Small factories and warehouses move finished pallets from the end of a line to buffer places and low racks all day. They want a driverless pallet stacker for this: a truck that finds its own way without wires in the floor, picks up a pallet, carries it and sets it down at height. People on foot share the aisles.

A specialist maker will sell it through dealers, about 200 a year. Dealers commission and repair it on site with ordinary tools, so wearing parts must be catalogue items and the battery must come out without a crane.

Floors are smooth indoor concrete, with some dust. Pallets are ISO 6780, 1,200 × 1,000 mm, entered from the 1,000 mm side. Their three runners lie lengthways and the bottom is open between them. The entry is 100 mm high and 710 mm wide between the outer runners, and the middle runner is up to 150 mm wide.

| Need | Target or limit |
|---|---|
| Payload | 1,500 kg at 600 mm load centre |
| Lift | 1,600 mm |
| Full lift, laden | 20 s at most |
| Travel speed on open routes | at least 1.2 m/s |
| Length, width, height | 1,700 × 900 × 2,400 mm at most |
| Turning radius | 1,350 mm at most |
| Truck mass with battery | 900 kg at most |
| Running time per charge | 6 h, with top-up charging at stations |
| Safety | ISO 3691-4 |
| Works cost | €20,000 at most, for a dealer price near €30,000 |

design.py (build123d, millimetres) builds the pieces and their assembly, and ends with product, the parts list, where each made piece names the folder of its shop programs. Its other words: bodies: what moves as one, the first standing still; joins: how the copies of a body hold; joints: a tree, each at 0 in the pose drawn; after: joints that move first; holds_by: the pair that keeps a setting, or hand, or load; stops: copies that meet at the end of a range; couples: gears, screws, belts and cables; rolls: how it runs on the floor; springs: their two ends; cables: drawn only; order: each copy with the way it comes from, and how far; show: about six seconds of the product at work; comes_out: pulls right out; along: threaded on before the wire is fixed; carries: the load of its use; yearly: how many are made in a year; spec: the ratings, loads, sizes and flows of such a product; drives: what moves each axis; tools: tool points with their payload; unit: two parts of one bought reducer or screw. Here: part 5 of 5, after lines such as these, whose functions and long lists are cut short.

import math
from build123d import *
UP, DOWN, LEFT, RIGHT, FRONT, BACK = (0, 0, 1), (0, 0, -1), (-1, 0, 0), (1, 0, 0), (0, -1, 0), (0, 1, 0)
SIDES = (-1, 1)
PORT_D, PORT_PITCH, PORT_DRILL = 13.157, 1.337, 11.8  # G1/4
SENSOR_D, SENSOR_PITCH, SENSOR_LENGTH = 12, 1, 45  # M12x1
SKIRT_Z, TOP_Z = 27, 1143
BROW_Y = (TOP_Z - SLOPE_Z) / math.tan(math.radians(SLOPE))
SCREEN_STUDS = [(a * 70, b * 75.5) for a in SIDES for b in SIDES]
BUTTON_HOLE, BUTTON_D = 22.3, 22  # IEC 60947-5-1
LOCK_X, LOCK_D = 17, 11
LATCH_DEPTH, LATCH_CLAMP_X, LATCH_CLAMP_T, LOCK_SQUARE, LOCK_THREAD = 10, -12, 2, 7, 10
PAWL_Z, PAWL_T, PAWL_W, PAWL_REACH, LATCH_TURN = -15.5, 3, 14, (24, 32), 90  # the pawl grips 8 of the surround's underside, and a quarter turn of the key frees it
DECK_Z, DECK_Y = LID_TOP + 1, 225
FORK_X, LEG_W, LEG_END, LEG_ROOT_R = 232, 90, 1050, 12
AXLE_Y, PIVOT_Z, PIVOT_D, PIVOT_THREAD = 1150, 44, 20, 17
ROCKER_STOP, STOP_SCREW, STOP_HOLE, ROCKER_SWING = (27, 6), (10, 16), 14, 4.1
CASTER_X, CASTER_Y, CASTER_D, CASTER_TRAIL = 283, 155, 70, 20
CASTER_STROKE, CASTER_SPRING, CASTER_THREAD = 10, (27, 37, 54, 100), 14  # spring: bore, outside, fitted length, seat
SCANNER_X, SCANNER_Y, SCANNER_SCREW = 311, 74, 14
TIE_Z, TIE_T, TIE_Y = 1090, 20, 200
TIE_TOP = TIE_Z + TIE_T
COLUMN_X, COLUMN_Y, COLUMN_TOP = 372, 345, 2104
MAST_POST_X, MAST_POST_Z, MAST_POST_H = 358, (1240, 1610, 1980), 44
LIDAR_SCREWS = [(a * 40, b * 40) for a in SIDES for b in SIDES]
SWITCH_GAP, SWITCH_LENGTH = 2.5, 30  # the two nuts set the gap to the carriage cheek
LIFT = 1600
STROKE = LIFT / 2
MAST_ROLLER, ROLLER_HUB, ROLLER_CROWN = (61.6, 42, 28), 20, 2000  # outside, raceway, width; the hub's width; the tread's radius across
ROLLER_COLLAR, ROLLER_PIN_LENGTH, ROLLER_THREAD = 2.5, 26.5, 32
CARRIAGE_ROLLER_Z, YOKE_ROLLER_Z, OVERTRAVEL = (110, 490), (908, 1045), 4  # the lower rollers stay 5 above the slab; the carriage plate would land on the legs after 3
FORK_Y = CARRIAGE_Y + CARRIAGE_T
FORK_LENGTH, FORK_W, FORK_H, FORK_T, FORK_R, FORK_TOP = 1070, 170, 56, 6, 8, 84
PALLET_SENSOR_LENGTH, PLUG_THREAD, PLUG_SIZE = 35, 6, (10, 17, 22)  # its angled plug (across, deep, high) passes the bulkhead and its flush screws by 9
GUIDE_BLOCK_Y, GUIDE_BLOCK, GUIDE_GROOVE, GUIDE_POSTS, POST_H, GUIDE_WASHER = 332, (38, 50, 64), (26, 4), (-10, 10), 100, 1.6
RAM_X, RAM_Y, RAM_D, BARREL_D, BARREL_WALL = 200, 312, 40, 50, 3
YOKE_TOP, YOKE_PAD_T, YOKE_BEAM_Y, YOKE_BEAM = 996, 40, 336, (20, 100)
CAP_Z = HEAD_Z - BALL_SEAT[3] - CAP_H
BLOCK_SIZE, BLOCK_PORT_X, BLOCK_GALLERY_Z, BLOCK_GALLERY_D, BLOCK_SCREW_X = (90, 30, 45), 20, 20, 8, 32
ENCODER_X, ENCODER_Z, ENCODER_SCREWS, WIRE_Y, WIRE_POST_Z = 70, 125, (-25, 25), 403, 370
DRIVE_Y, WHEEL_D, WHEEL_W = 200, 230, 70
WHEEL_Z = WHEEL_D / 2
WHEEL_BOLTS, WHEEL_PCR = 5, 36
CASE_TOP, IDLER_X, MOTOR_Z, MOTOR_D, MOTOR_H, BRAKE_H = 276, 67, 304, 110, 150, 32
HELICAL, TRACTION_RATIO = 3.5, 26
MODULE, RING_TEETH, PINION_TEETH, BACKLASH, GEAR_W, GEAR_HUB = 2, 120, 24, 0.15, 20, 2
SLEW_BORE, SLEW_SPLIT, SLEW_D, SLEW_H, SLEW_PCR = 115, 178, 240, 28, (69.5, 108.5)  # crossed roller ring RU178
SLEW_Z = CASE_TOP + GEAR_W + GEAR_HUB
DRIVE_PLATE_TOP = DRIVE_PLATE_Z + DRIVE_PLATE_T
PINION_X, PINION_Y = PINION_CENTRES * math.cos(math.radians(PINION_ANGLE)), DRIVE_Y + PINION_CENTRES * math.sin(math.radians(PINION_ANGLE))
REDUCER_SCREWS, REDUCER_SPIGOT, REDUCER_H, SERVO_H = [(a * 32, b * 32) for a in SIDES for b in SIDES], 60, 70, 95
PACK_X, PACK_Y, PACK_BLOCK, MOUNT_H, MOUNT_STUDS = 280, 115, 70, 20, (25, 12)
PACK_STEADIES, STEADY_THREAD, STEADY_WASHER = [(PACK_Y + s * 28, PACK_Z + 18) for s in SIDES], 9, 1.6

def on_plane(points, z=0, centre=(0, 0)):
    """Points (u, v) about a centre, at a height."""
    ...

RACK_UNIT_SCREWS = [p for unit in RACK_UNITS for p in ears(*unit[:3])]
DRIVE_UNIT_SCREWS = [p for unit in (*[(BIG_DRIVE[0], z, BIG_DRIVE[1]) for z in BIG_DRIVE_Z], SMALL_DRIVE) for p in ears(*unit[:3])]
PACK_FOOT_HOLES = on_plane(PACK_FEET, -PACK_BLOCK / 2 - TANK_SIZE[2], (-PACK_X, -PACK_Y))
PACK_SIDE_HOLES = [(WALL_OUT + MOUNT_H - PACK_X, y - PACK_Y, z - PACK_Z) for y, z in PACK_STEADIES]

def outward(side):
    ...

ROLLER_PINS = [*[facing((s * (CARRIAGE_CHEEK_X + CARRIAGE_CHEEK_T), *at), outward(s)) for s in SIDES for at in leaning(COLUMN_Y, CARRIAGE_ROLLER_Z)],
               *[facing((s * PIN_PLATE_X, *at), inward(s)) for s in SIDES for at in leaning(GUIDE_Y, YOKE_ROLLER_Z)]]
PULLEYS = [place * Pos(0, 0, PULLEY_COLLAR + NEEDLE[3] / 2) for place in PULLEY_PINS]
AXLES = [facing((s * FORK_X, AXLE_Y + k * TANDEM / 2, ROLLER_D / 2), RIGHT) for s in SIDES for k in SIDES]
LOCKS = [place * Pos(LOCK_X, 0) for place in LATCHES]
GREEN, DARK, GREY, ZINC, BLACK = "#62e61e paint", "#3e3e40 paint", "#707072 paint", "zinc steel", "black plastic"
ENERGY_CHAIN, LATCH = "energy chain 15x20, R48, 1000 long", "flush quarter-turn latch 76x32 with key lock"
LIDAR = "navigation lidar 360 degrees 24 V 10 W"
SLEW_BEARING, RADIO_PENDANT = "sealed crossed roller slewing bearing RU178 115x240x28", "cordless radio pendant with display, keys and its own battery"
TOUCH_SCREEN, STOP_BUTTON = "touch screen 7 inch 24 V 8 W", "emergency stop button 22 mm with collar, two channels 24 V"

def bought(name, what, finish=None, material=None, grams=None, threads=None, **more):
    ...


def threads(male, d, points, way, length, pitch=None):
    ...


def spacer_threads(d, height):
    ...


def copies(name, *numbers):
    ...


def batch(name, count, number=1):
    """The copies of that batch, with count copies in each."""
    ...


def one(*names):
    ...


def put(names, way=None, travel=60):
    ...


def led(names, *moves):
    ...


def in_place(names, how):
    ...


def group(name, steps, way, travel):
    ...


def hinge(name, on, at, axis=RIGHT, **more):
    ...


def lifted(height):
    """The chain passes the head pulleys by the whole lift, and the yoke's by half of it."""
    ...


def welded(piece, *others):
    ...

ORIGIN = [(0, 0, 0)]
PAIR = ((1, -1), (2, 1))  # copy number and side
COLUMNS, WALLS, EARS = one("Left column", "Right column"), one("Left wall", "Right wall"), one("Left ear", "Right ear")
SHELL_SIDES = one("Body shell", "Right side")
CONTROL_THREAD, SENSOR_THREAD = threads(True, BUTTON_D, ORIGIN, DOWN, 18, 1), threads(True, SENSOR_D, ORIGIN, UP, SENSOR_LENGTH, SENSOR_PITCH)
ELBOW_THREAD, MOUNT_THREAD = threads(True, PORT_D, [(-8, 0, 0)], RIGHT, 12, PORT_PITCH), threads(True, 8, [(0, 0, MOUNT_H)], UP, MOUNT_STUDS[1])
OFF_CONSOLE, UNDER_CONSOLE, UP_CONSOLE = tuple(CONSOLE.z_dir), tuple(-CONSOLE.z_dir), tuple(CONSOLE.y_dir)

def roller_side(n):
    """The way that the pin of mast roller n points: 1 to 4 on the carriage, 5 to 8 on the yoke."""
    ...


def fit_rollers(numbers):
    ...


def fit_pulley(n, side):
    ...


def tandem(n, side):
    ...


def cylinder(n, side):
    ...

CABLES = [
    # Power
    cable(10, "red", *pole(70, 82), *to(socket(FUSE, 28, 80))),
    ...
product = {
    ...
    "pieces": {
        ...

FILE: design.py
        **bought("Power pack", "hydraulic power pack: pump motor 24 V 2200 W, gear pump 7.5 l/min, relief 160 bar, check valve, proportional lowering valve 24 V 20 W, steel tank 3.5 l with tapped feet", "#26282c paint", "aluminium", 22000,
                 threads(False, 8, PACK_FOOT_HOLES, UP, 16) + threads(False, 8, PACK_SIDE_HOLES, RIGHT, 16)),
        **bought("Rubber mount", "anti-vibration mount 30x20 with M8 studs", "black rubber", "steel", 45, threads(True, 8, ORIGIN, DOWN, MOUNT_STUDS[0]) + MOUNT_THREAD),
        **bought("Pack steady", "anti-vibration mount 30x20 with M8 stud and M8 thread", "black rubber", "steel", 40, threads(False, 8, ORIGIN, UP, STEADY_THREAD) + MOUNT_THREAD),
        **bought("Burst valve", "hose-burst valve in an elbow, R1/4 to pipe 10, 250 bar", ZINC, "steel", 90, ELBOW_THREAD), **bought("Hose elbow", "elbow union R1/4 to 10L, 250 bar", ZINC, "steel", 80, ELBOW_THREAD),
        **bought("Union", "cutting-ring union G1/4 to pipe 10, 250 bar", ZINC, "steel", 45, threads(True, PORT_D, ORIGIN, DOWN, 11, PORT_PITCH)),
        **bought("Oil hose", "hydraulic hose SAE 100R17, bore 6, 210 bar, least radius 50, with swaged standpipes 10L", "black rubber", "rubber NBR", 190),
        **bought("Bleed screw", "bleed screw M6 with cone tip", ZINC, "steel", 4, threads(True, 6, [(0, 0, 1)], DOWN, 9)),
        **bought("Wiper", "wiper ring 40x48x5 NBR", "black rubber", "rubber NBR", 3), **bought("Rod seal", "U-cup rod seal 40x50x8 NBR, 250 bar", "#2a62b8 rubber", "rubber NBR", 5),
        **bought("Guide band", "split guide band 40x43x10 PTFE", "#8a6a3a plastic", "PTFE", 4, flexible=True), **bought("Gland seal", "ORING 49x2", material="rubber NBR"),
        **bought("Battery", "LiFePO4 battery 25.6 V 173 Ah with protection, thermistor, isolator, CAN and two handles", "#23508c paint", "steel", 41000),
        **bought("Navigation computer", "navigation computer 24 V 30 W", "aluminium", "aluminium", 1200), **bought("Safety controller", "safety controller 24 V 5 W, two channels, with relay contacts 2 A", "yellow plastic", "PC", 400),
        **bought("Network switch", "Ethernet switch with radio 24 V 8 W", "#23508c paint", "aluminium", 350), **bought("Converter", "isolated DC converter 24 V to 24 V 200 W", "aluminium", "aluminium", 600),
        **bought("Fuse holder", "fuse holder with ANL fuse 200 A, MIDI fuses 60 A and 40 A, and two blade fuses 10 A", BLACK, "PA6", 180), **bought("Sounder", "voice sounder 24 V 5 W", BLACK, "ABS", 150),
        **bought("Contactor", "DC contactor 200 A, coil 24 V 4 W", BLACK, "PA6", 400), **bought("Precharge module", "precharge module 24 V 1 W: relay 10 A and pulse resistor 4.7 ohm", "aluminium", "aluminium", 90),
        **bought("Motor drive", "motor drive 24 V 200 A peak, CAN, safe torque off", "aluminium", "aluminium", 1500),
        **bought("Steering drive", "servo drive 24 V 60 A peak, CAN, safe torque off", "aluminium", "aluminium", 700),
        **bought("Fan", "fan 80x25 24 V 3 W", BLACK, "PBT", 90),
        **bought("Height encoder", "draw-wire encoder 2000 mm 24 V 1 W, CAN", "aluminium", "aluminium", 450, threads(False, 5, [(x, 0, 0) for x in ENCODER_SCREWS], UP, 12)),
        **bought("Lidar", LIDAR, "#3c2c2c paint", "aluminium", 800, threads(False, 5, on_plane(LIDAR_SCREWS), UP, 12)), **bought("Lidar light", LIDAR, "#4fe0a8 plastic", "PC", 2),
        **bought("Camera", "dome depth camera 24 V 6 W", "#7c7c7e paint", "aluminium", 350, threads(False, 12, ORIGIN, DOWN, 15)),
        **bought("Scanner", "safety laser scanner 270 degrees 24 V 4 W", BLACK, "PC", 150, threads(False, 4, [(s * SCANNER_SCREW * math.sqrt(2), 0, 0) for s in SIDES], DOWN, 10)),
        **bought("Range finder", "infrared range finder 24 V 2 W", "#2a2022 plastic", "PC", 70), **bought("Tag reader", "docking tag reader 24 V 1 W", "#2c4a20 plastic", "PC", 25),
        **bought("Fork sensor", "photoelectric safety sensor M12 24 V 0.5 W, range 300, two channels with test input", "nickel", "brass", 30, SENSOR_THREAD),
        **bought("Pallet sensor", "short photoelectric sensor M12 24 V 0.5 W, with M8 plug", "nickel", "brass", 22,
                 threads(True, SENSOR_D, ORIGIN, UP, PALLET_SENSOR_LENGTH, SENSOR_PITCH) + threads(True, 8, [(0, 0, PALLET_SENSOR_LENGTH)], UP, PLUG_THREAD, 1)),
        **bought("Pallet plug", "angled cable socket M8, three pins, with coupling nut", BLACK, "PA6", 5, threads(False, 8, ORIGIN, UP, PLUG_THREAD + 1, 1)),
        **bought("Home switch", "inductive sensor M12 24 V 0.3 W, range 4 mm", "nickel", "brass", 30, SENSOR_THREAD),
        **bought("Lowered switch", "inductive safety sensor M12 24 V 0.5 W, range 4 mm", "nickel", "brass", 30, SENSOR_THREAD),
        **bought("Height switch", "inductive sensor M8 24 V 0.3 W, range 4 mm", "blackened steel", "steel", 12, threads(True, 8, ORIGIN, UP, SWITCH_LENGTH, 1)),
        **bought("Antenna", "rod antenna 2.4 GHz with M12 bulkhead", "#383838 plastic", "ABS", 25, threads(True, 12, ORIGIN, DOWN, 14, 1)),
        **bought("Pendant", RADIO_PENDANT, "#f0eee2 plastic", "ABS", 220), **bought("Pendant display", RADIO_PENDANT, BLACK, "PC", 2), **bought("Pendant keys", RADIO_PENDANT, "#6ee02a plastic", "PC", 4),
        **bought("Screen", TOUCH_SCREEN, "#3a3a3c plastic", "ABS", 650, threads(True, 4, on_plane(SCREEN_STUDS), DOWN, 8)), **bought("Screen glass", TOUCH_SCREEN, "#66686a plastic", "glass", 90),
        **bought("Screen gasket", TOUCH_SCREEN, "black rubber", "rubber EPDM", 9),
        **bought("Key switch", "key switch 22 mm 24 V 10 A", "chrome", "brass", 70, CONTROL_THREAD), **bought("Selector", "selector switch 22 mm 24 V", BLACK, "PA6", 30, CONTROL_THREAD),
        **bought("Push button", "push button 22 mm 24 V with lamp", "#e6e6dc plastic", "stainless steel", 35, CONTROL_THREAD),
        **bought("Stop button", STOP_BUTTON, "#c8372d plastic", "PA6", 60, CONTROL_THREAD), **bought("Stop collar", STOP_BUTTON, "#e0b416 plastic", "PA6", 30),
        **bought("Ring nut", "panel nut M22x1", "nickel", "brass", 8, threads(False, BUTTON_D, ORIGIN, UP, 4, 1)),
        **bought("Latch", LATCH, "#eeeeee paint", "zinc", 110, threads(False, 4, [(LATCH_CLAMP_X - LOCK_X, 0, -LATCH_DEPTH)], UP, 9)),
        **bought("Latch barrel", LATCH, "chrome", "zinc", 12, threads(False, 5, [(0, 0, PAWL_Z + 0.2)], UP, LOCK_THREAD - 0.2)),
        **bought("Latch bracket", "clamp bracket for a flush latch 76x32", ZINC, "steel", 26), **bought("Latch pawl", "cranked cam 32 long, for a square of 7", ZINC, "steel", 18),
        **bought("Bumper", "safety edge 30x22 24 V with T-foot for C-rail 20x9, with sealed ends", "#333335 rubber", "rubber EPDM", 800),
        **bought("Cable carrier", "link cable carrier 36x18, pitch 20", "#4a4a4c plastic", "PA6", 300), **bought("Cable tie", "cable tie 5x300", BLACK, "PA6", 1, flexible=True),
        **bought("Guide post", "hex spacer M6x100", ZINC, "steel", 65, spacer_threads(6, POST_H)), **bought("Deck spacer", "hex spacer M6x36", ZINC, "steel", 22, spacer_threads(6, DECK_Z - TIE_TOP)),
        **bought("Wire post", "hex spacer M6x25", ZINC, "steel", 15, spacer_threads(6, 25)), **bought("Mast post", "hex spacer M5x44", ZINC, "steel", 18, spacer_threads(5, MAST_POST_H)),
        **bought("Pinion washer", "end washer 6.6x26x2", ZINC, "steel", 8), **bought("Cap washer", "washer DIN 6340 10.5x28x4", "blackened steel", "steel", 16),
        **bought("Guide washer", "washer ISO 7093 6.4x18x1.6", ZINC, "steel", 2.8),
        **bought("Deck grommet", "push-in grommet 12x16, groove 2", "black rubber", "rubber EPDM", 1.3), **bought("Bracket grommet", "push-in grommet 12x16, groove 4", "black rubber", "rubber EPDM", 1.5),
        **bought("Bulkhead grommet", "push-in grommet 20x24, groove 10", "black rubber", "rubber EPDM", 3), **bought("Guard grommet", "push-in grommet 12x16, groove 3", "black rubber", "rubber EPDM", 1.4),
        **{name: {"bought": size} for name, size in {
            "Pivot screw": "ISO7380 M8x16", "Lug screw": "ISO10642 M12x50", "Seat screw": "ISO4762 M12x40", "Tie screw": "ISO4762 M8x35", "Bulkhead screw": "ISO10642 M8x25", "Caster screw": "ISO4762 M8x25", "Wheel screw": "ISO4762 M10x20",
            "Ring screw": "ISO4762 M8x65", "Dog screw": "ISO4762 M8x75", "Slew screw": "ISO4762 M8x35", "Reducer screw": "ISO4762 M6x20", "Pinion screw": "ISO4762 M6x16",
            "Home screw": "ISO4762 M6x20", "Sensor nut": "ISO4035 M12x1", "Anchor nut": "ISO4032 M16", "Anchor locknut": "ISO4035 M16", "Guide screw": "ISO4762 M6x80",
            "Anchor washer": "ISO7089 M16", "Rocker stop": "ISO4762 M10x16", "Axle screw": "ISO10642 M8x20", "Pad lock screw": "ISO4026 M12x12", "Loop screw": "ISO4762 M4x12", "Lowered nut": "ISO4035 M12x1",
            "Piston screw": "ISO4762 M12x150", "Block screw": "ISO4762 M6x30", "Mount nut": "ISO7040 M8", "Steady screw": "ISO4762 M8x25", "Steady washer": "ISO7089 M8",
            "Ear screw": "ISO10642 M10x20", "Lidar screw": "ISO4762 M5x12", "Guard screw": "ISO4762 M5x10", "Stem screw": "ISO4762 M10x20",
            "Switch nut": "ISO4035 M8x1", "Holder screw": "ISO10642 M5x12", "Tray screw": "ISO4762 M6x16", "Strap screw": "ISO4762 M6x16", "Rack screw": "ISO4762 M6x16",
            "Unit screw": "ISO4762 M4x8", "Standoff": "STANDOFF M3x12", "Board screw": "ISO4762 M3x6", "Heat plate screw": "ISO4762 M6x16", "Fan bracket screw": "ISO4762 M5x10",
            "Fan screw": "ISO4762 M4x30", "Encoder screw": "ISO4762 M5x20", "Scanner screw": "ISO4762 M4x20", "Tab screw": "ISO4762 M6x16",
            "Strap nut": "ISO7040 M6", "Rail screw": "ISO10642 M4x16", "Bumper screw": "ISO4762 M4x25", "Screen nut": "ISO4032 M4", "Latch screw": "ISO4762 M4x8", "Pawl screw": "ISO7380 M5x8", "Antenna nut": "ISO4035 M12x1", "Switch screw": "ISO7380 M5x10"}.items()},
        **{name: {"bought": size, "finish": "blackened steel"} for name, size in {
            "Panel screw": "ISO7380 M5x8", "Hood screw": "ISO7380 M5x10", "Mast screen screw": "ISO7380 M5x10", "Deck screw": "ISO7380 M6x12", "Cap screw": "ISO7380 M10x20", "Bracket screw": "ISO7380 M8x16",
            "Charge screw": "ISO10642 M4x12", "Finder screw": "ISO4762 M4x12", "Reader screw": "ISO7380 M4x6"}.items()},
    },
    "bodies": {
        "frame": one("Base slab"),
        "carriage": [*one("Carriage plate", "Wire post", "Moving loop end"), *batch("Loop screw", 2, 2), *batch("Carriage cheek", 2), *batch("Chain lug", 2), *batch("Lug screw", 4), *batch("Fork", 2), *batch("Fork nose", 2), *batch("Fork stiffener", 4),
                     *batch("Fork sensor", 2), *one("Pallet sensor", "Pallet plug"), *batch("Sensor nut", 3), *batch("Lug pin", 2), *batch("Pin clip", 2),
                     *[c for name in ("Roller pin", "Mast roller hub", "Circlip", "Pad lock screw", "Side pad") for c in batch(name, 4)]],
        "yoke": [*one("Yoke beam"), *[c for name in ("Yoke cheek", "Yoke pad", "Plunger", "Piston", "Piston screw", "Plunger screw", "Chain loop") for c in batch(name, 2)],
                 *[c for name in ("Roller pin", "Mast roller hub", "Circlip", "Pad lock screw", "Side pad") for c in batch(name, 4, 2)],
                 *[c for name in ("Pulley pin", "Needle inner ring", "Thrust washer", "Ball washer", "Cone seat") for c in batch(name, 2, 2)], *copies("Circlip", 11, 12)],
        "steering": [*one("Gearbox case", "Traction stator", "Traction brake", "Traction encoder", "Ring gear", "Slew inner ring", "Steering dog"), *batch("Ring screw", 4), *batch("Dog screw", 2)],
        "traction": [*one("Gearbox output", "Drive wheel"), *batch("Wheel screw", WHEEL_BOLTS)],
        "idler": one("Gearbox idler"),
        "traction rotor": one("Traction rotor"),
        "pinion": one("Steering output", "Pinion", "Pinion washer", "Pinion screw"),
        "steering rotor": one("Steering rotor"),
        "console": [*one("Console lid", "Screen", "Screen gasket", "Screen glass", "Key switch", "Selector", "Stop button", "Stop collar"), *batch("Screen nut", 4), *batch("Push button", 3),
                    *batch("Ring nut", 6), *[c for name in ("Latch", "Latch bracket", "Latch screw") for c in batch(name, 2)]],
        **{f"latch {n}": [f"Latch barrel-{n}", f"Latch pawl-{n}", f"Pawl screw-{n}"] for n in (1, 2)},
        **{f"pulley {n}": [f"Pulley-{n}", f"Needle outer ring-{n}"] for n in range(1, 5)},
        **{f"mast roller {n}": [f"Mast roller-{n}"] for n in range(1, 9)},
        **{f"rocker {n}": [*batch("Rocker", 2, n), *batch("Rocker bush", 2, n), *batch("Roller axle", 2, n), *batch("Axle screw", 4, n), *batch("Bearing inner ring", 4, n)] for n in (1, 2)},
        **{f"load roller {n}": [f"Load roller-{n}", *batch("Bearing outer ring", 2, n)] for n in range(1, 5)},
        **{f"caster plunger {n}": [f"Caster plunger-{n}"] for n in (1, 2)},
        **{f"caster {n}": [f"Caster swivel-{n}"] for n in (1, 2)},
        **{f"caster wheel {n}": [f"Caster wheel-{n}"] for n in (1, 2)},
    },
    "joins": [
        # MIG welds, in jigs that set the columns parallel: fillets, and stitches on sheet. The right side and the cylinders are butt welded; each pin is pressed home and welded in its bevel, 6 deep.
        # A column's foot is welded right through in its bevel, on web and both flanges; the flanges get a fillet of 8 on top. The web's weld and a sealing run inside are dressed flush. The columns are preheated to 150 degrees for all their welds.
        # A fork's top is welded right through in its bevel; its stiffeners have fillets along their heels behind the carriage plate, and are welded flush in front.
        # Every screw in the chassis, drive, mast, carriage and yoke is set with medium threadlocker; only the screws of the covers and the mast screen go in dry, as threadlocker cracks polycarbonate.
        *welded("Base slab-1", *batch("Leg cheek", 4), *COLUMNS, *WALLS, *batch("Yoke guide", 2), "Slot wall-1"),
        *[j for n in (1, 2) for j in (
            *welded(f"Leg nose-{n}", *batch("Leg cheek", 2, n)),
            *welded(WALLS[n - 1], f"Yoke guide-{n}", f"Shelf-{n}", "Drive plate-1"), *welded(COLUMNS[n - 1], f"Tie seat-{n}"),
            *welded("Carriage plate-1", f"Carriage cheek-{n}", f"Fork-{n}", *batch("Fork stiffener", 2, n)),
            *welded(f"Fork-{n}", f"Fork nose-{n}", *batch("Fork stiffener", 2, n)), *welded(f"Carriage cheek-{n}", *batch("Roller pin", 2, n)),
            *welded(f"Yoke cheek-{n}", "Yoke beam-1", f"Yoke pad-{n}", f"Pulley pin-{n + 2}", *batch("Roller pin", 2, n + 2)), *welded("Yoke beam-1", f"Yoke pad-{n}"),
            *welded("Head plate-1", EARS[n - 1], f"Pulley bracket-{n}"), *welded(f"Pulley bracket-{n}", f"Pulley pin-{n}", "Head rib-1"),
            *welded(f"Barrel-{n}", f"Cylinder cap-{n}", f"Cylinder head-{n}"), *welded("Body shell-1", f"Front strip-{n}"),
            *welded(SHELL_SIDES[n - 1], f"Side strip-{n}", f"Shell tab-{n}", "Console surround-1"),
            [f"Oil hose-{n}", f"Union-{n}", "crimp"], [f"Oil hose-{n}", f"Burst valve-{n}", "crimp"],  # a nut draws a cutting ring into the hose's standpipe, and can be undone
            *[[tie, held, "tie"] for tie in batch("Cable tie", 2, n) for held in (f"Barrel-{n}", f"Cable carrier-{n}")])],
        *welded("Body shell-1", "Right side-1", "Charge backing-1"), *welded("Sensor bracket-1", "Lidar shelf-1"), *welded("Gear guard-1", "Base slab-1", "Drive plate-1"),
        *welded("Head plate-1", "Head rib-1"), *welded("Bulkhead-1", *batch("Loop guide", 2)),
        *[j for n in range(1, 5) for j in (
            [f"Rocker bush-{n}", f"Rocker-{n}", "press"], [f"Needle outer ring-{n}", f"Pulley-{n}", "press"],
            *[[f"Roller axle-{n}", held, "press"] for held in batch("Bearing inner ring", 2, n)],
            *[[f"Load roller-{n}", ring, "press"] for ring in batch("Bearing outer ring", 2, n)])],
        *[[standoff, "Controller rack-1", "press"] for standoff in batch("Standoff", 6)],
        *[[pad, "Battery strap-1", "glue"] for pad in batch("Battery pad", 2)], *[j for n in (1, 2) for j in ([f"Wall slide-{n}", WALLS[n - 1], "glue"], [f"Floor slide-{n}", "Battery tray-1", "glue"])],
        *[[nut, "Lidar guard-1", "press"] for nut in batch("Guard nut", 4)],
        ["Pendant-1", "Pendant holder-1", "rests"], *[[foil, "Pendant-1", "glue"] for foil in one("Pendant display", "Pendant keys")],  # the pendant is sold with its foils stuck on
    ],
    "joints": [
        {"name": "lift", "type": "slide", "on": "frame", "moves": "carriage", "at": [0, COLUMN_Y, CARRIAGE_ROLLER_Z[0]], "axis": list(UP), "range": [0, LIFT]},
        {"name": "plungers", "type": "slide", "on": "frame", "moves": "yoke", "at": [0, RAM_Y, YOKE_TOP], "axis": list(DOWN), "range": [0, STROKE]},
        hinge("steering", "frame", (0, DRIVE_Y, SLEW_Z + SLEW_H / 2), UP, range=[-90, 90]),
        hinge("traction", "steering", (0, DRIVE_Y, WHEEL_Z)),
        hinge("idler", "steering", (IDLER_X, DRIVE_Y, 220), UP),
        hinge("traction rotor", "steering", (0, DRIVE_Y, MOTOR_Z), UP),
        hinge("pinion", "frame", (PINION_X, PINION_Y, DRIVE_PLATE_TOP), UP),
        hinge("steering rotor", "frame", (PINION_X, PINION_Y, DRIVE_PLATE_TOP + REDUCER_H), UP),
        *[hinge(f"pulley {n}", "frame" if n < 3 else "yoke", place.position) for n, place in enumerate(PULLEYS, 1)],
        *[hinge(f"mast roller {n}", "carriage" if n < 5 else "yoke", (place * Pos(0, 0, ROLLER_COLLAR + MAST_ROLLER[2] / 2)).position) for n, place in enumerate(ROLLER_PINS, 1)],
        *[hinge(f"rocker {n}", "frame", (s * FORK_X, AXLE_Y, PIVOT_Z), range=[-ROCKER_SWING, ROCKER_SWING], holds_by="load") for n, s in PAIR],  # the floor sets them
        *[hinge(f"load roller {n}", f"rocker {(n + 1) // 2}", place.position) for n, place in enumerate(AXLES, 1)],
        # The casters yield upward, so the drive wheel keeps its load in a hollow or as it wears: 3.9 kN at least.
        *[{"name": f"caster plunger {n}", "type": "slide", "on": "frame", "moves": f"caster plunger {n}", "at": [s * CASTER_X, CASTER_Y, 110], "axis": list(UP), "range": [0, CASTER_STROKE]} for n, s in PAIR],
        *[hinge(f"caster {n}", f"caster plunger {n}", (s * CASTER_X, CASTER_Y, 90), UP) for n, s in PAIR],
        *[hinge(f"caster wheel {n}", f"caster {n}", (s * CASTER_X, CASTER_Y + CASTER_TRAIL, CASTER_D / 2)) for n, s in PAIR],
        # With both latches open the console is drawn forward from under the deck, which stays on; its leads have slack for that.
        *[hinge(f"latch {n}", "console", place.position, OFF_CONSOLE, range=[0, LATCH_TURN], holds_by=[f"Latch barrel-{n}", f"Latch-{n}"]) for n, place in enumerate(LOCKS, 1)],
        {"name": "console", "type": "slide", "on": "frame", "moves": "console", "at": [0, BROW_Y, TOP_Z], "axis": list(FRONT), "range": [0, 200], "comes_out": True,
         "after": {f"latch {n}": LATCH_TURN for n in (1, 2)}, "holds_by": one("Latch pawl", "Console surround")},
    ],
    "springs": [{"copy": f"Caster spring-{n}", "from": ["frame", [s * CASTER_X, CASTER_Y, sum(CASTER_SPRING[2:])]], "to": [f"caster plunger {n}", [s * CASTER_X, CASTER_Y, CASTER_SPRING[3]]]} for n, s in PAIR],
    # The cylinders end the lift both ways; the shoulders of the carriage's cheeks then stand 4 under the head plate.
    "stops": [*[{"joint": f"caster plunger {n}", "at": at, "between": [f"Caster plunger-{n}", f"Caster head-{n}"]} for n in (1, 2) for at in (0, CASTER_STROKE)],
              {"joint": "plungers", "at": 0, "between": one("Yoke pad", "Gland")}, {"joint": "plungers", "at": STROKE, "between": one("Piston", "Gland")},
              {"joint": "console", "at": 0, "between": one("Console lid", "Console surround")},
              *[{"joint": f"latch {n}", "at": at, "between": [f"Latch barrel-{n}", f"Latch-{n}"]} for n in (1, 2) for at in (0, LATCH_TURN)],
              *[{"joint": f"rocker {n}", "at": s * ROCKER_SWING, "between": [f"Rocker-{2 * n}", f"Rocker stop-{2 * n}"]} for n in (1, 2) for s in SIDES]],
    "couples": [
        {"follows": "plungers", "drive": "lift", "ratio": STROKE / LIFT, "cable": True},  # the plungers drive and the carriage follows, through the leaf chains
        *[{"follows": f"mast roller {n}", "drive": "lift", "friction": True, "between": [f"Mast roller-{n}", COLUMNS[(n - 1) // 2]]} for n in range(1, 5)],
        *[{"follows": f"mast roller {n}", "drive": "plungers", "friction": True, "between": [f"Mast roller-{n}", f"Yoke guide-{(n - 3) // 2}"]} for n in range(5, 9)],
        {"follows": "pinion", "drive": "steering", "ratio": -RING_TEETH / PINION_TEETH, "between": one("Pinion", "Ring gear")},
        {"follows": "steering rotor", "drive": "pinion", "ratio": 50, "between": one("Steering rotor", "Steering output"), "unit": True},
        {"follows": "idler", "drive": "traction", "ratio": -TRACTION_RATIO / HELICAL, "between": one("Gearbox idler", "Gearbox output"), "unit": True},
        {"follows": "traction rotor", "drive": "idler", "ratio": -HELICAL, "between": one("Traction rotor", "Gearbox idler"), "unit": True},
    ],
    # Lift: two plungers of 40 at the relief valve's 160 bar give 40 kN, halved by the reeving, less friction; rated load takes 131 bar, and 7.5 l/min give 100 mm/s.
    # Traction: 4.8 N m x 26 x 0.9. The brake gives 182 N m at the wheel, and the drive no more when empty: the empty truck would lift its legs from 200. Steering: 1.27 N m x 250 x 0.8.
    # The traction's speed, 1.39 m/s, is for travel body first; forks first it is 150 degrees a second, 0.3 m/s.
    # Without power, the check valve and the closed lowering valve lock the lift as a brake does.
    "drives": [{"joint": "lift", "by": one("Plunger", "Gland"), "rated": 18000, "peak": 19000, "speed": 100, "brake": True},
               {"joint": "traction", "by": one("Traction stator", "Traction rotor"), "rated": 110, "peak": 300, "speed": 690, "brake": True},
               {"joint": "steering", "by": one("Steering stator", "Steering rotor"), "rated": 250, "peak": 400, "speed": 60, "brake": False}],
    "tools": [{"on": "Carriage plate-1", "at": [0, FORK_Y + 600, FORK_TOP], "payload_kg": 1500}],
    "carries": [{"on": batch("Fork", 2), "newtons": 14700}],
    "rolls": {"along": list(BACK), "driven_by": "traction",
              "wheels": [["traction", "Drive wheel-1"], *[[f"load roller {n}", f"Load roller-{n}"] for n in range(1, 5)], *[[f"caster wheel {n}", f"Caster wheel-{n}"] for n in (1, 2)]]},
    "cables": CABLES,
    # Chassis, carriage, yoke, mast head, cylinders, shell and sensor bracket are welded and coated before anything is fitted to them
    "order": [
        put("Base slab-1"),
        put(copies("Leg cheek", 1, 3), LEFT, 30), put(copies("Leg cheek", 2, 4), RIGHT, 30), put(batch("Leg nose", 2), BACK, 50),
        put(COLUMNS, UP), put(batch("Tie seat", 2), FRONT), put(batch("Yoke guide", 2), UP), put(WALLS, FRONT, 220), put("Drive plate-1", FRONT, 280),
        put("Gear guard-1", BACK, 130), put("Slot wall-1", FRONT, 150), put(batch("Shelf", 2), FRONT, 200),
        *[step for n, s in PAIR for step in tandem(n, s)],
        *[put([f"Caster head-{n}", f"Caster plunger-{n}", f"Caster spring-{n}", f"Caster swivel-{n}", f"Caster wheel-{n}"], DOWN, 180) for n in (1, 2)], put(batch("Caster screw", 8), UP, 40),
        put(batch("Scanner", 2), FRONT, 110), put(batch("Scanner screw", 4), UP, 30),
        *group("drive unit", [
            put(one("Gearbox case", "Gearbox output", "Gearbox idler", "Traction stator", "Traction rotor", "Traction brake", "Traction encoder")),
            put("Drive wheel-1", LEFT, 130), put(batch("Wheel screw", WHEEL_BOLTS), LEFT), put("Ring gear-1", UP, 240), put(one("Slew inner ring", "Slew outer ring"), UP, 220),
            put(batch("Ring screw", 4), UP, 200), put("Steering dog-1", BACK), put(batch("Dog screw", 2), UP, 200)], DOWN, 520),
        put(batch("Slew screw", 6), UP, 50),
        put(one("Steering reducer", "Steering output", "Steering stator", "Steering rotor"), UP, 80), put(batch("Reducer screw", 4), UP, 40),
        put("Pinion-1", DOWN, 40), put("Pinion washer-1", DOWN, 20), put("Pinion screw-1", DOWN, 30),
        put("Home bracket-1", UP, 30), put(batch("Home screw", 2), UP, 30), put("Home switch-1", UP, 30), put("Sensor nut-4", UP, 50),
        *group("yoke", [
            put("Yoke beam-1"), put(batch("Yoke pad", 2), FRONT), put("Yoke cheek-1", LEFT), put("Yoke cheek-2", RIGHT),
            *[put(f"Roller pin-{n}", roller_side(n), 30) for n in range(5, 9)], *[put(f"Pulley pin-{n + 2}", outward(s), 30) for n, s in PAIR],
            *fit_rollers(range(5, 9)), *[step for n, s in PAIR for step in fit_pulley(n + 2, s)]], UP, 250),
        *[step for n, s in PAIR for step in cylinder(n, s)],
        *group("tie", [
            put("Mast tie-1"), *[step for n in (1, 2) for step in group(f"anchor {n}", [put(f"Chain anchor-{n}"), put(f"Anchor locknut-{n}", UP, 70)], DOWN, 70)],
            put(batch("Anchor washer", 2), UP, 35), put(batch("Anchor nut", 2), UP, 35),
            put(batch("Guide post", 4) + batch("Deck spacer", 4), UP, 20), put(batch("Guide washer", 4), UP, 10), put(batch("Chain guide", 2), UP, 20),
            put(batch("Guide washer", 4, 2), UP, 10), put(batch("Guide screw", 4), UP, 90)], FRONT, 200),
        put(batch("Seat screw", 2) + batch("Tie screw", 4), UP, 50),
        *group("distribution block", [put("Distribution block-1"), put(batch("Union", 2), DOWN, 20), put("Hose elbow-1", RIGHT, 20)], BACK, 90),
        put(batch("Block screw", 2), UP, 40), put(batch("Oil hose", 2), DOWN, 30),
        {"group": "pack", "steps": [put("Power pack-1"), put(batch("Rubber mount", 3), DOWN, 20), put(batch("Pack steady", 2), LEFT, 20)]}, led("@pack", (0, 0, 40), (170, 0, 0)),
        *[led(f"Mount nut-{n}", (0, 0, -14), (0, -200, 0)) for n in (2, 1)], put("Mount nut-3", DOWN, 15), put(batch("Steady washer", 2), LEFT, 10), put(batch("Steady screw", 2), LEFT, 30),
        put("Battery tray-1", FRONT, 330), *[led(f"Tray screw-{2 * n - 2 + m}", (-s * 22, 0, 0), (0, k * 200, 0)) for n, s in PAIR for m, k in PAIR],
        put(batch("Floor slide", 2), UP, 10), put("Wall slide-1", RIGHT, 10), put("Wall slide-2", LEFT, 10),
        *group("battery", [put("Battery strap-1"), put(batch("Battery pad", 2), DOWN, 30), put("Battery-1", DOWN, 210)], FRONT, 320),
        put("Strap screw-1", UP, 20), put("Strap nut-1", DOWN, 15),
        *group("rack", [
            put("Controller rack-1"), put(batch("Standoff", 6), BACK, 20), put("Interface board-1", FRONT), put(batch("Board screw", 6), FRONT, 20),
            put([*one("Navigation computer", "Safety controller", "Network switch", "Converter", "Fuse holder", "Sounder", "Precharge module"), *batch("Contactor", 2)], FRONT),
            put(batch("Unit screw", len(RACK_UNIT_SCREWS)), FRONT)], FRONT, 250),
        *[led(batch("Rack screw", 2, n), (-s * 70, 0, 0), (0, 200, 0)) for n, s in PAIR],
        *group("bulkhead", [
            put("Bulkhead-1"), put(batch("Loop guide", 2), BACK, 20), put(batch("Bulkhead grommet", 2), BACK, 20), put("Height encoder-1", BACK), put(batch("Encoder screw", 2), FRONT, 30),
            put(one("Fixed loop end", "Lowered switch"), BACK, 30), put([*batch("Loop screw", 2), "Lowered nut-1"], BACK, 40)], BACK, 60), put(batch("Bulkhead screw", 6), BACK, 30),
        *group("carriage", [
            put("Carriage plate-1"), put(batch("Carriage cheek", 2), FRONT), *[put(f"Roller pin-{n}", roller_side(n), 30) for n in range(1, 5)],
            put(batch("Fork stiffener", 4), DOWN, 220), put(batch("Fork", 2), BACK, 520), put(batch("Fork nose", 2), BACK, 170), *fit_rollers(range(1, 5)),
            put(batch("Chain lug", 2), FRONT), put(batch("Lug screw", 4), BACK),
            put([*batch("Fork sensor", 2), "Pallet sensor-1"], BACK), put(batch("Sensor nut", 3), FRONT, 45),
            put(one("Pallet plug", "Wire post", "Moving loop end"), FRONT, 20), put(batch("Loop screw", 2, 2), FRONT, 30)], UP, 2100),
        *group("mast head", [
            put("Head plate-1"), put("Left ear-1", LEFT), put("Right ear-1", RIGHT), put(batch("Pulley bracket", 2), DOWN), put("Head rib-1", BACK, 30),
            *[put(f"Pulley pin-{n}", outward(s), 30) for n, s in PAIR], *[step for n, s in PAIR for step in fit_pulley(n, s)]], UP, 280),
        put(batch("Ear screw", 3), LEFT, 30), put(batch("Ear screw", 3, 2), RIGHT, 30), put(batch("Cap washer", 2), UP, 20), put(batch("Cap screw", 2), UP, 30),
        in_place(batch("Lift chain", 2) + batch("Chain loop", 2), "threaded"),
        *[step for n, s in PAIR for step in (led(f"Lug pin-{n}", (-s * 36, 0, 0), (0, -87, 0), (s * 200, 0, 0)), put(f"Anchor pin-{n}", outward(s), 35))],
        put(batch("Pin clip", 2), BACK, 10), put(batch("Pin clip", 2, 2), FRONT, 10),
        put(batch("Cable carrier", 2), FRONT, 80), in_place(batch("Cable tie", 4), "tied"),
        *group("drives", [put("Heat plate-1"), put([*batch("Motor drive", 2), "Steering drive-1"], LEFT), put(batch("Unit screw", len(RACK_UNIT_SCREWS + DRIVE_UNIT_SCREWS))[len(RACK_UNIT_SCREWS):], LEFT)], LEFT, 180), put(batch("Heat plate screw", 4), LEFT, 30),
        put("Fan bracket-1", FRONT, 110), put(batch("Fan bracket screw", 2), FRONT, 20), put("Fan-1", LEFT), put(batch("Fan screw", 4), LEFT, 40),
        put(one("Range finder", "Tag reader"), FRONT), put(batch("Finder screw", 2) + batch("Reader screw", 2), FRONT, 20),
        *group("shell", [
            put("Body shell-1"), put("Right side-1", RIGHT), put("Console surround-1", BACK, 400), put(batch("Front strip", 2), BACK, 30), put(one("Side strip", "Shell tab", "Charge backing"), RIGHT, 30),
            put(["Side strip-2", "Shell tab-2"], LEFT, 30),
            *group("charge block", [put("Charge block-1"), put(batch("Charge strip", 2), LEFT, 20), put(batch("Strip screw", 4), LEFT, 25),
                                    *[put(batch(name, 4), RIGHT, 20) for name in ("Strip sleeve", "Strip washer", "Strip spring washer", "Strip nut")]], LEFT, 25),
            put(batch("Charge screw", 4), LEFT, 20), put("Charge socket-1", RIGHT, 40), put("Socket nut-1", LEFT, 40)], FRONT, 420),
        put(batch("Tab screw", 2), UP, 25), put("Bumper rail-1", FRONT, 390),
        put(batch("Rail screw", 3), FRONT, 25), put(copies("Rail screw", 4, 5), LEFT, 25), put(copies("Rail screw", 6, 7), RIGHT, 25),
        in_place("Bumper-1", "threaded"), put("Bumper screw-1", LEFT, 40), put("Bumper screw-2", RIGHT, 40),
        {"group": "console", "steps": [
            put("Console lid-1"), put(one("Screen", "Screen gasket", "Screen glass"), OFF_CONSOLE), put(batch("Screen nut", 4), UNDER_CONSOLE, 40), put(one("Stop button", "Stop collar"), OFF_CONSOLE),
            put([*one("Key switch", "Selector"), *batch("Push button", 3)], OFF_CONSOLE), put(batch("Ring nut", 6), UNDER_CONSOLE, 40),
            *[put([f"Latch-{n}", f"Latch barrel-{n}"], OFF_CONSOLE) for n in (1, 2)],
            *[put(batch(name, 2), UNDER_CONSOLE, 20) for name in ("Latch bracket", "Latch screw", "Latch pawl", "Pawl screw")]]},
        {"put": ["@console"], "path": [[14 * v for v in UP_CONSOLE], [120 * v for v in OFF_CONSOLE]]},
        *group("deck", [put("Deck-1"), put("Deck grommet-1", UP, 10), put(batch("Antenna", 2), UP, 20), put(batch("Antenna nut", 2), DOWN, 20)], UP, 40), put(batch("Deck screw", 4), UP, 20),
        put("Service panel-1", FRONT, 110), put(batch("Panel screw", 6), FRONT, 20), put(batch("Panel screw", 3, 3), LEFT, 20), put(batch("Panel screw", 3, 4), RIGHT, 20),
        *[step for n in (1, 2, 3) for step in group(f"height switch {n}", [put(f"Height switch-{n}"), put(f"Switch nut-{n}", BACK, 10), put(f"Switch bracket-{n}", FRONT, 30), put(f"Switch nut-{n + 3}", FRONT, 30)], FRONT, 40)],
        put(batch("Switch screw", 6), FRONT, 20),
        put(batch("Mast post", 6), FRONT), put("Mast screen-1", FRONT, 200), put(batch("Mast screen screw", 6), FRONT, 20),
        {"group": "sensor head", "steps": [put("Sensor bracket-1"), put("Lidar shelf-1", FRONT, 160), put("Bracket grommet-1", DOWN, 10)]}, put("@sensor head", FRONT, 160), put(batch("Bracket screw", 2), FRONT, 30),
        put("Camera stem-1", DOWN), put("Stem screw-1", UP, 180), put("Camera-1", DOWN, 30),
        put(one("Lidar", "Lidar light"), UP), put(batch("Lidar screw", 4), DOWN, 20),
        *group("lidar guard", [put("Lidar guard-1"), put(batch("Guard nut", 4), UP, 10), put("Guard grommet-1", UP, 10)], UP, 130), put(batch("Guard screw", 4), DOWN, 20),
        put("Hood-1", FRONT, 250), put(batch("Hood screw", 4), LEFT, 20), put(batch("Hood screw", 4, 2), RIGHT, 20),
        put("Pendant holder-1", LEFT), put(batch("Holder screw", 2), LEFT), put(one("Pendant", "Pendant display", "Pendant keys"), UP, 110),
    ],
    "show": [{"move": {"steering": 60}, "seconds": 0.7}, {"move": {"steering": 0}, "seconds": 0.7}, {"move": {"traction": -180}, "seconds": 1.3},
             {"move": lifted(LIFT), "seconds": 2}, {"move": lifted(150), "seconds": 1.4}, {"move": {"traction": 0}, "seconds": 1}],
    "spec": {"size": [808, 1542, 2153], "grams": 800000, "volts": 25.6, "watts": 4300, "run_hours": 6,
             "loads": [{"in": barrel, "bar": 160} for barrel in batch("Barrel", 2)],
             "flows": [{"of": "oil", "bar": 160, "in": [BLOCK_SIZE[0] / 2 + 10, RAM_Y, TIE_Z - BLOCK_SIZE[2] + BLOCK_GALLERY_Z], "out": [s * RAM_X, RAM_Y, CAP_Z - 30], "bore": 4} for s in SIDES]},
}
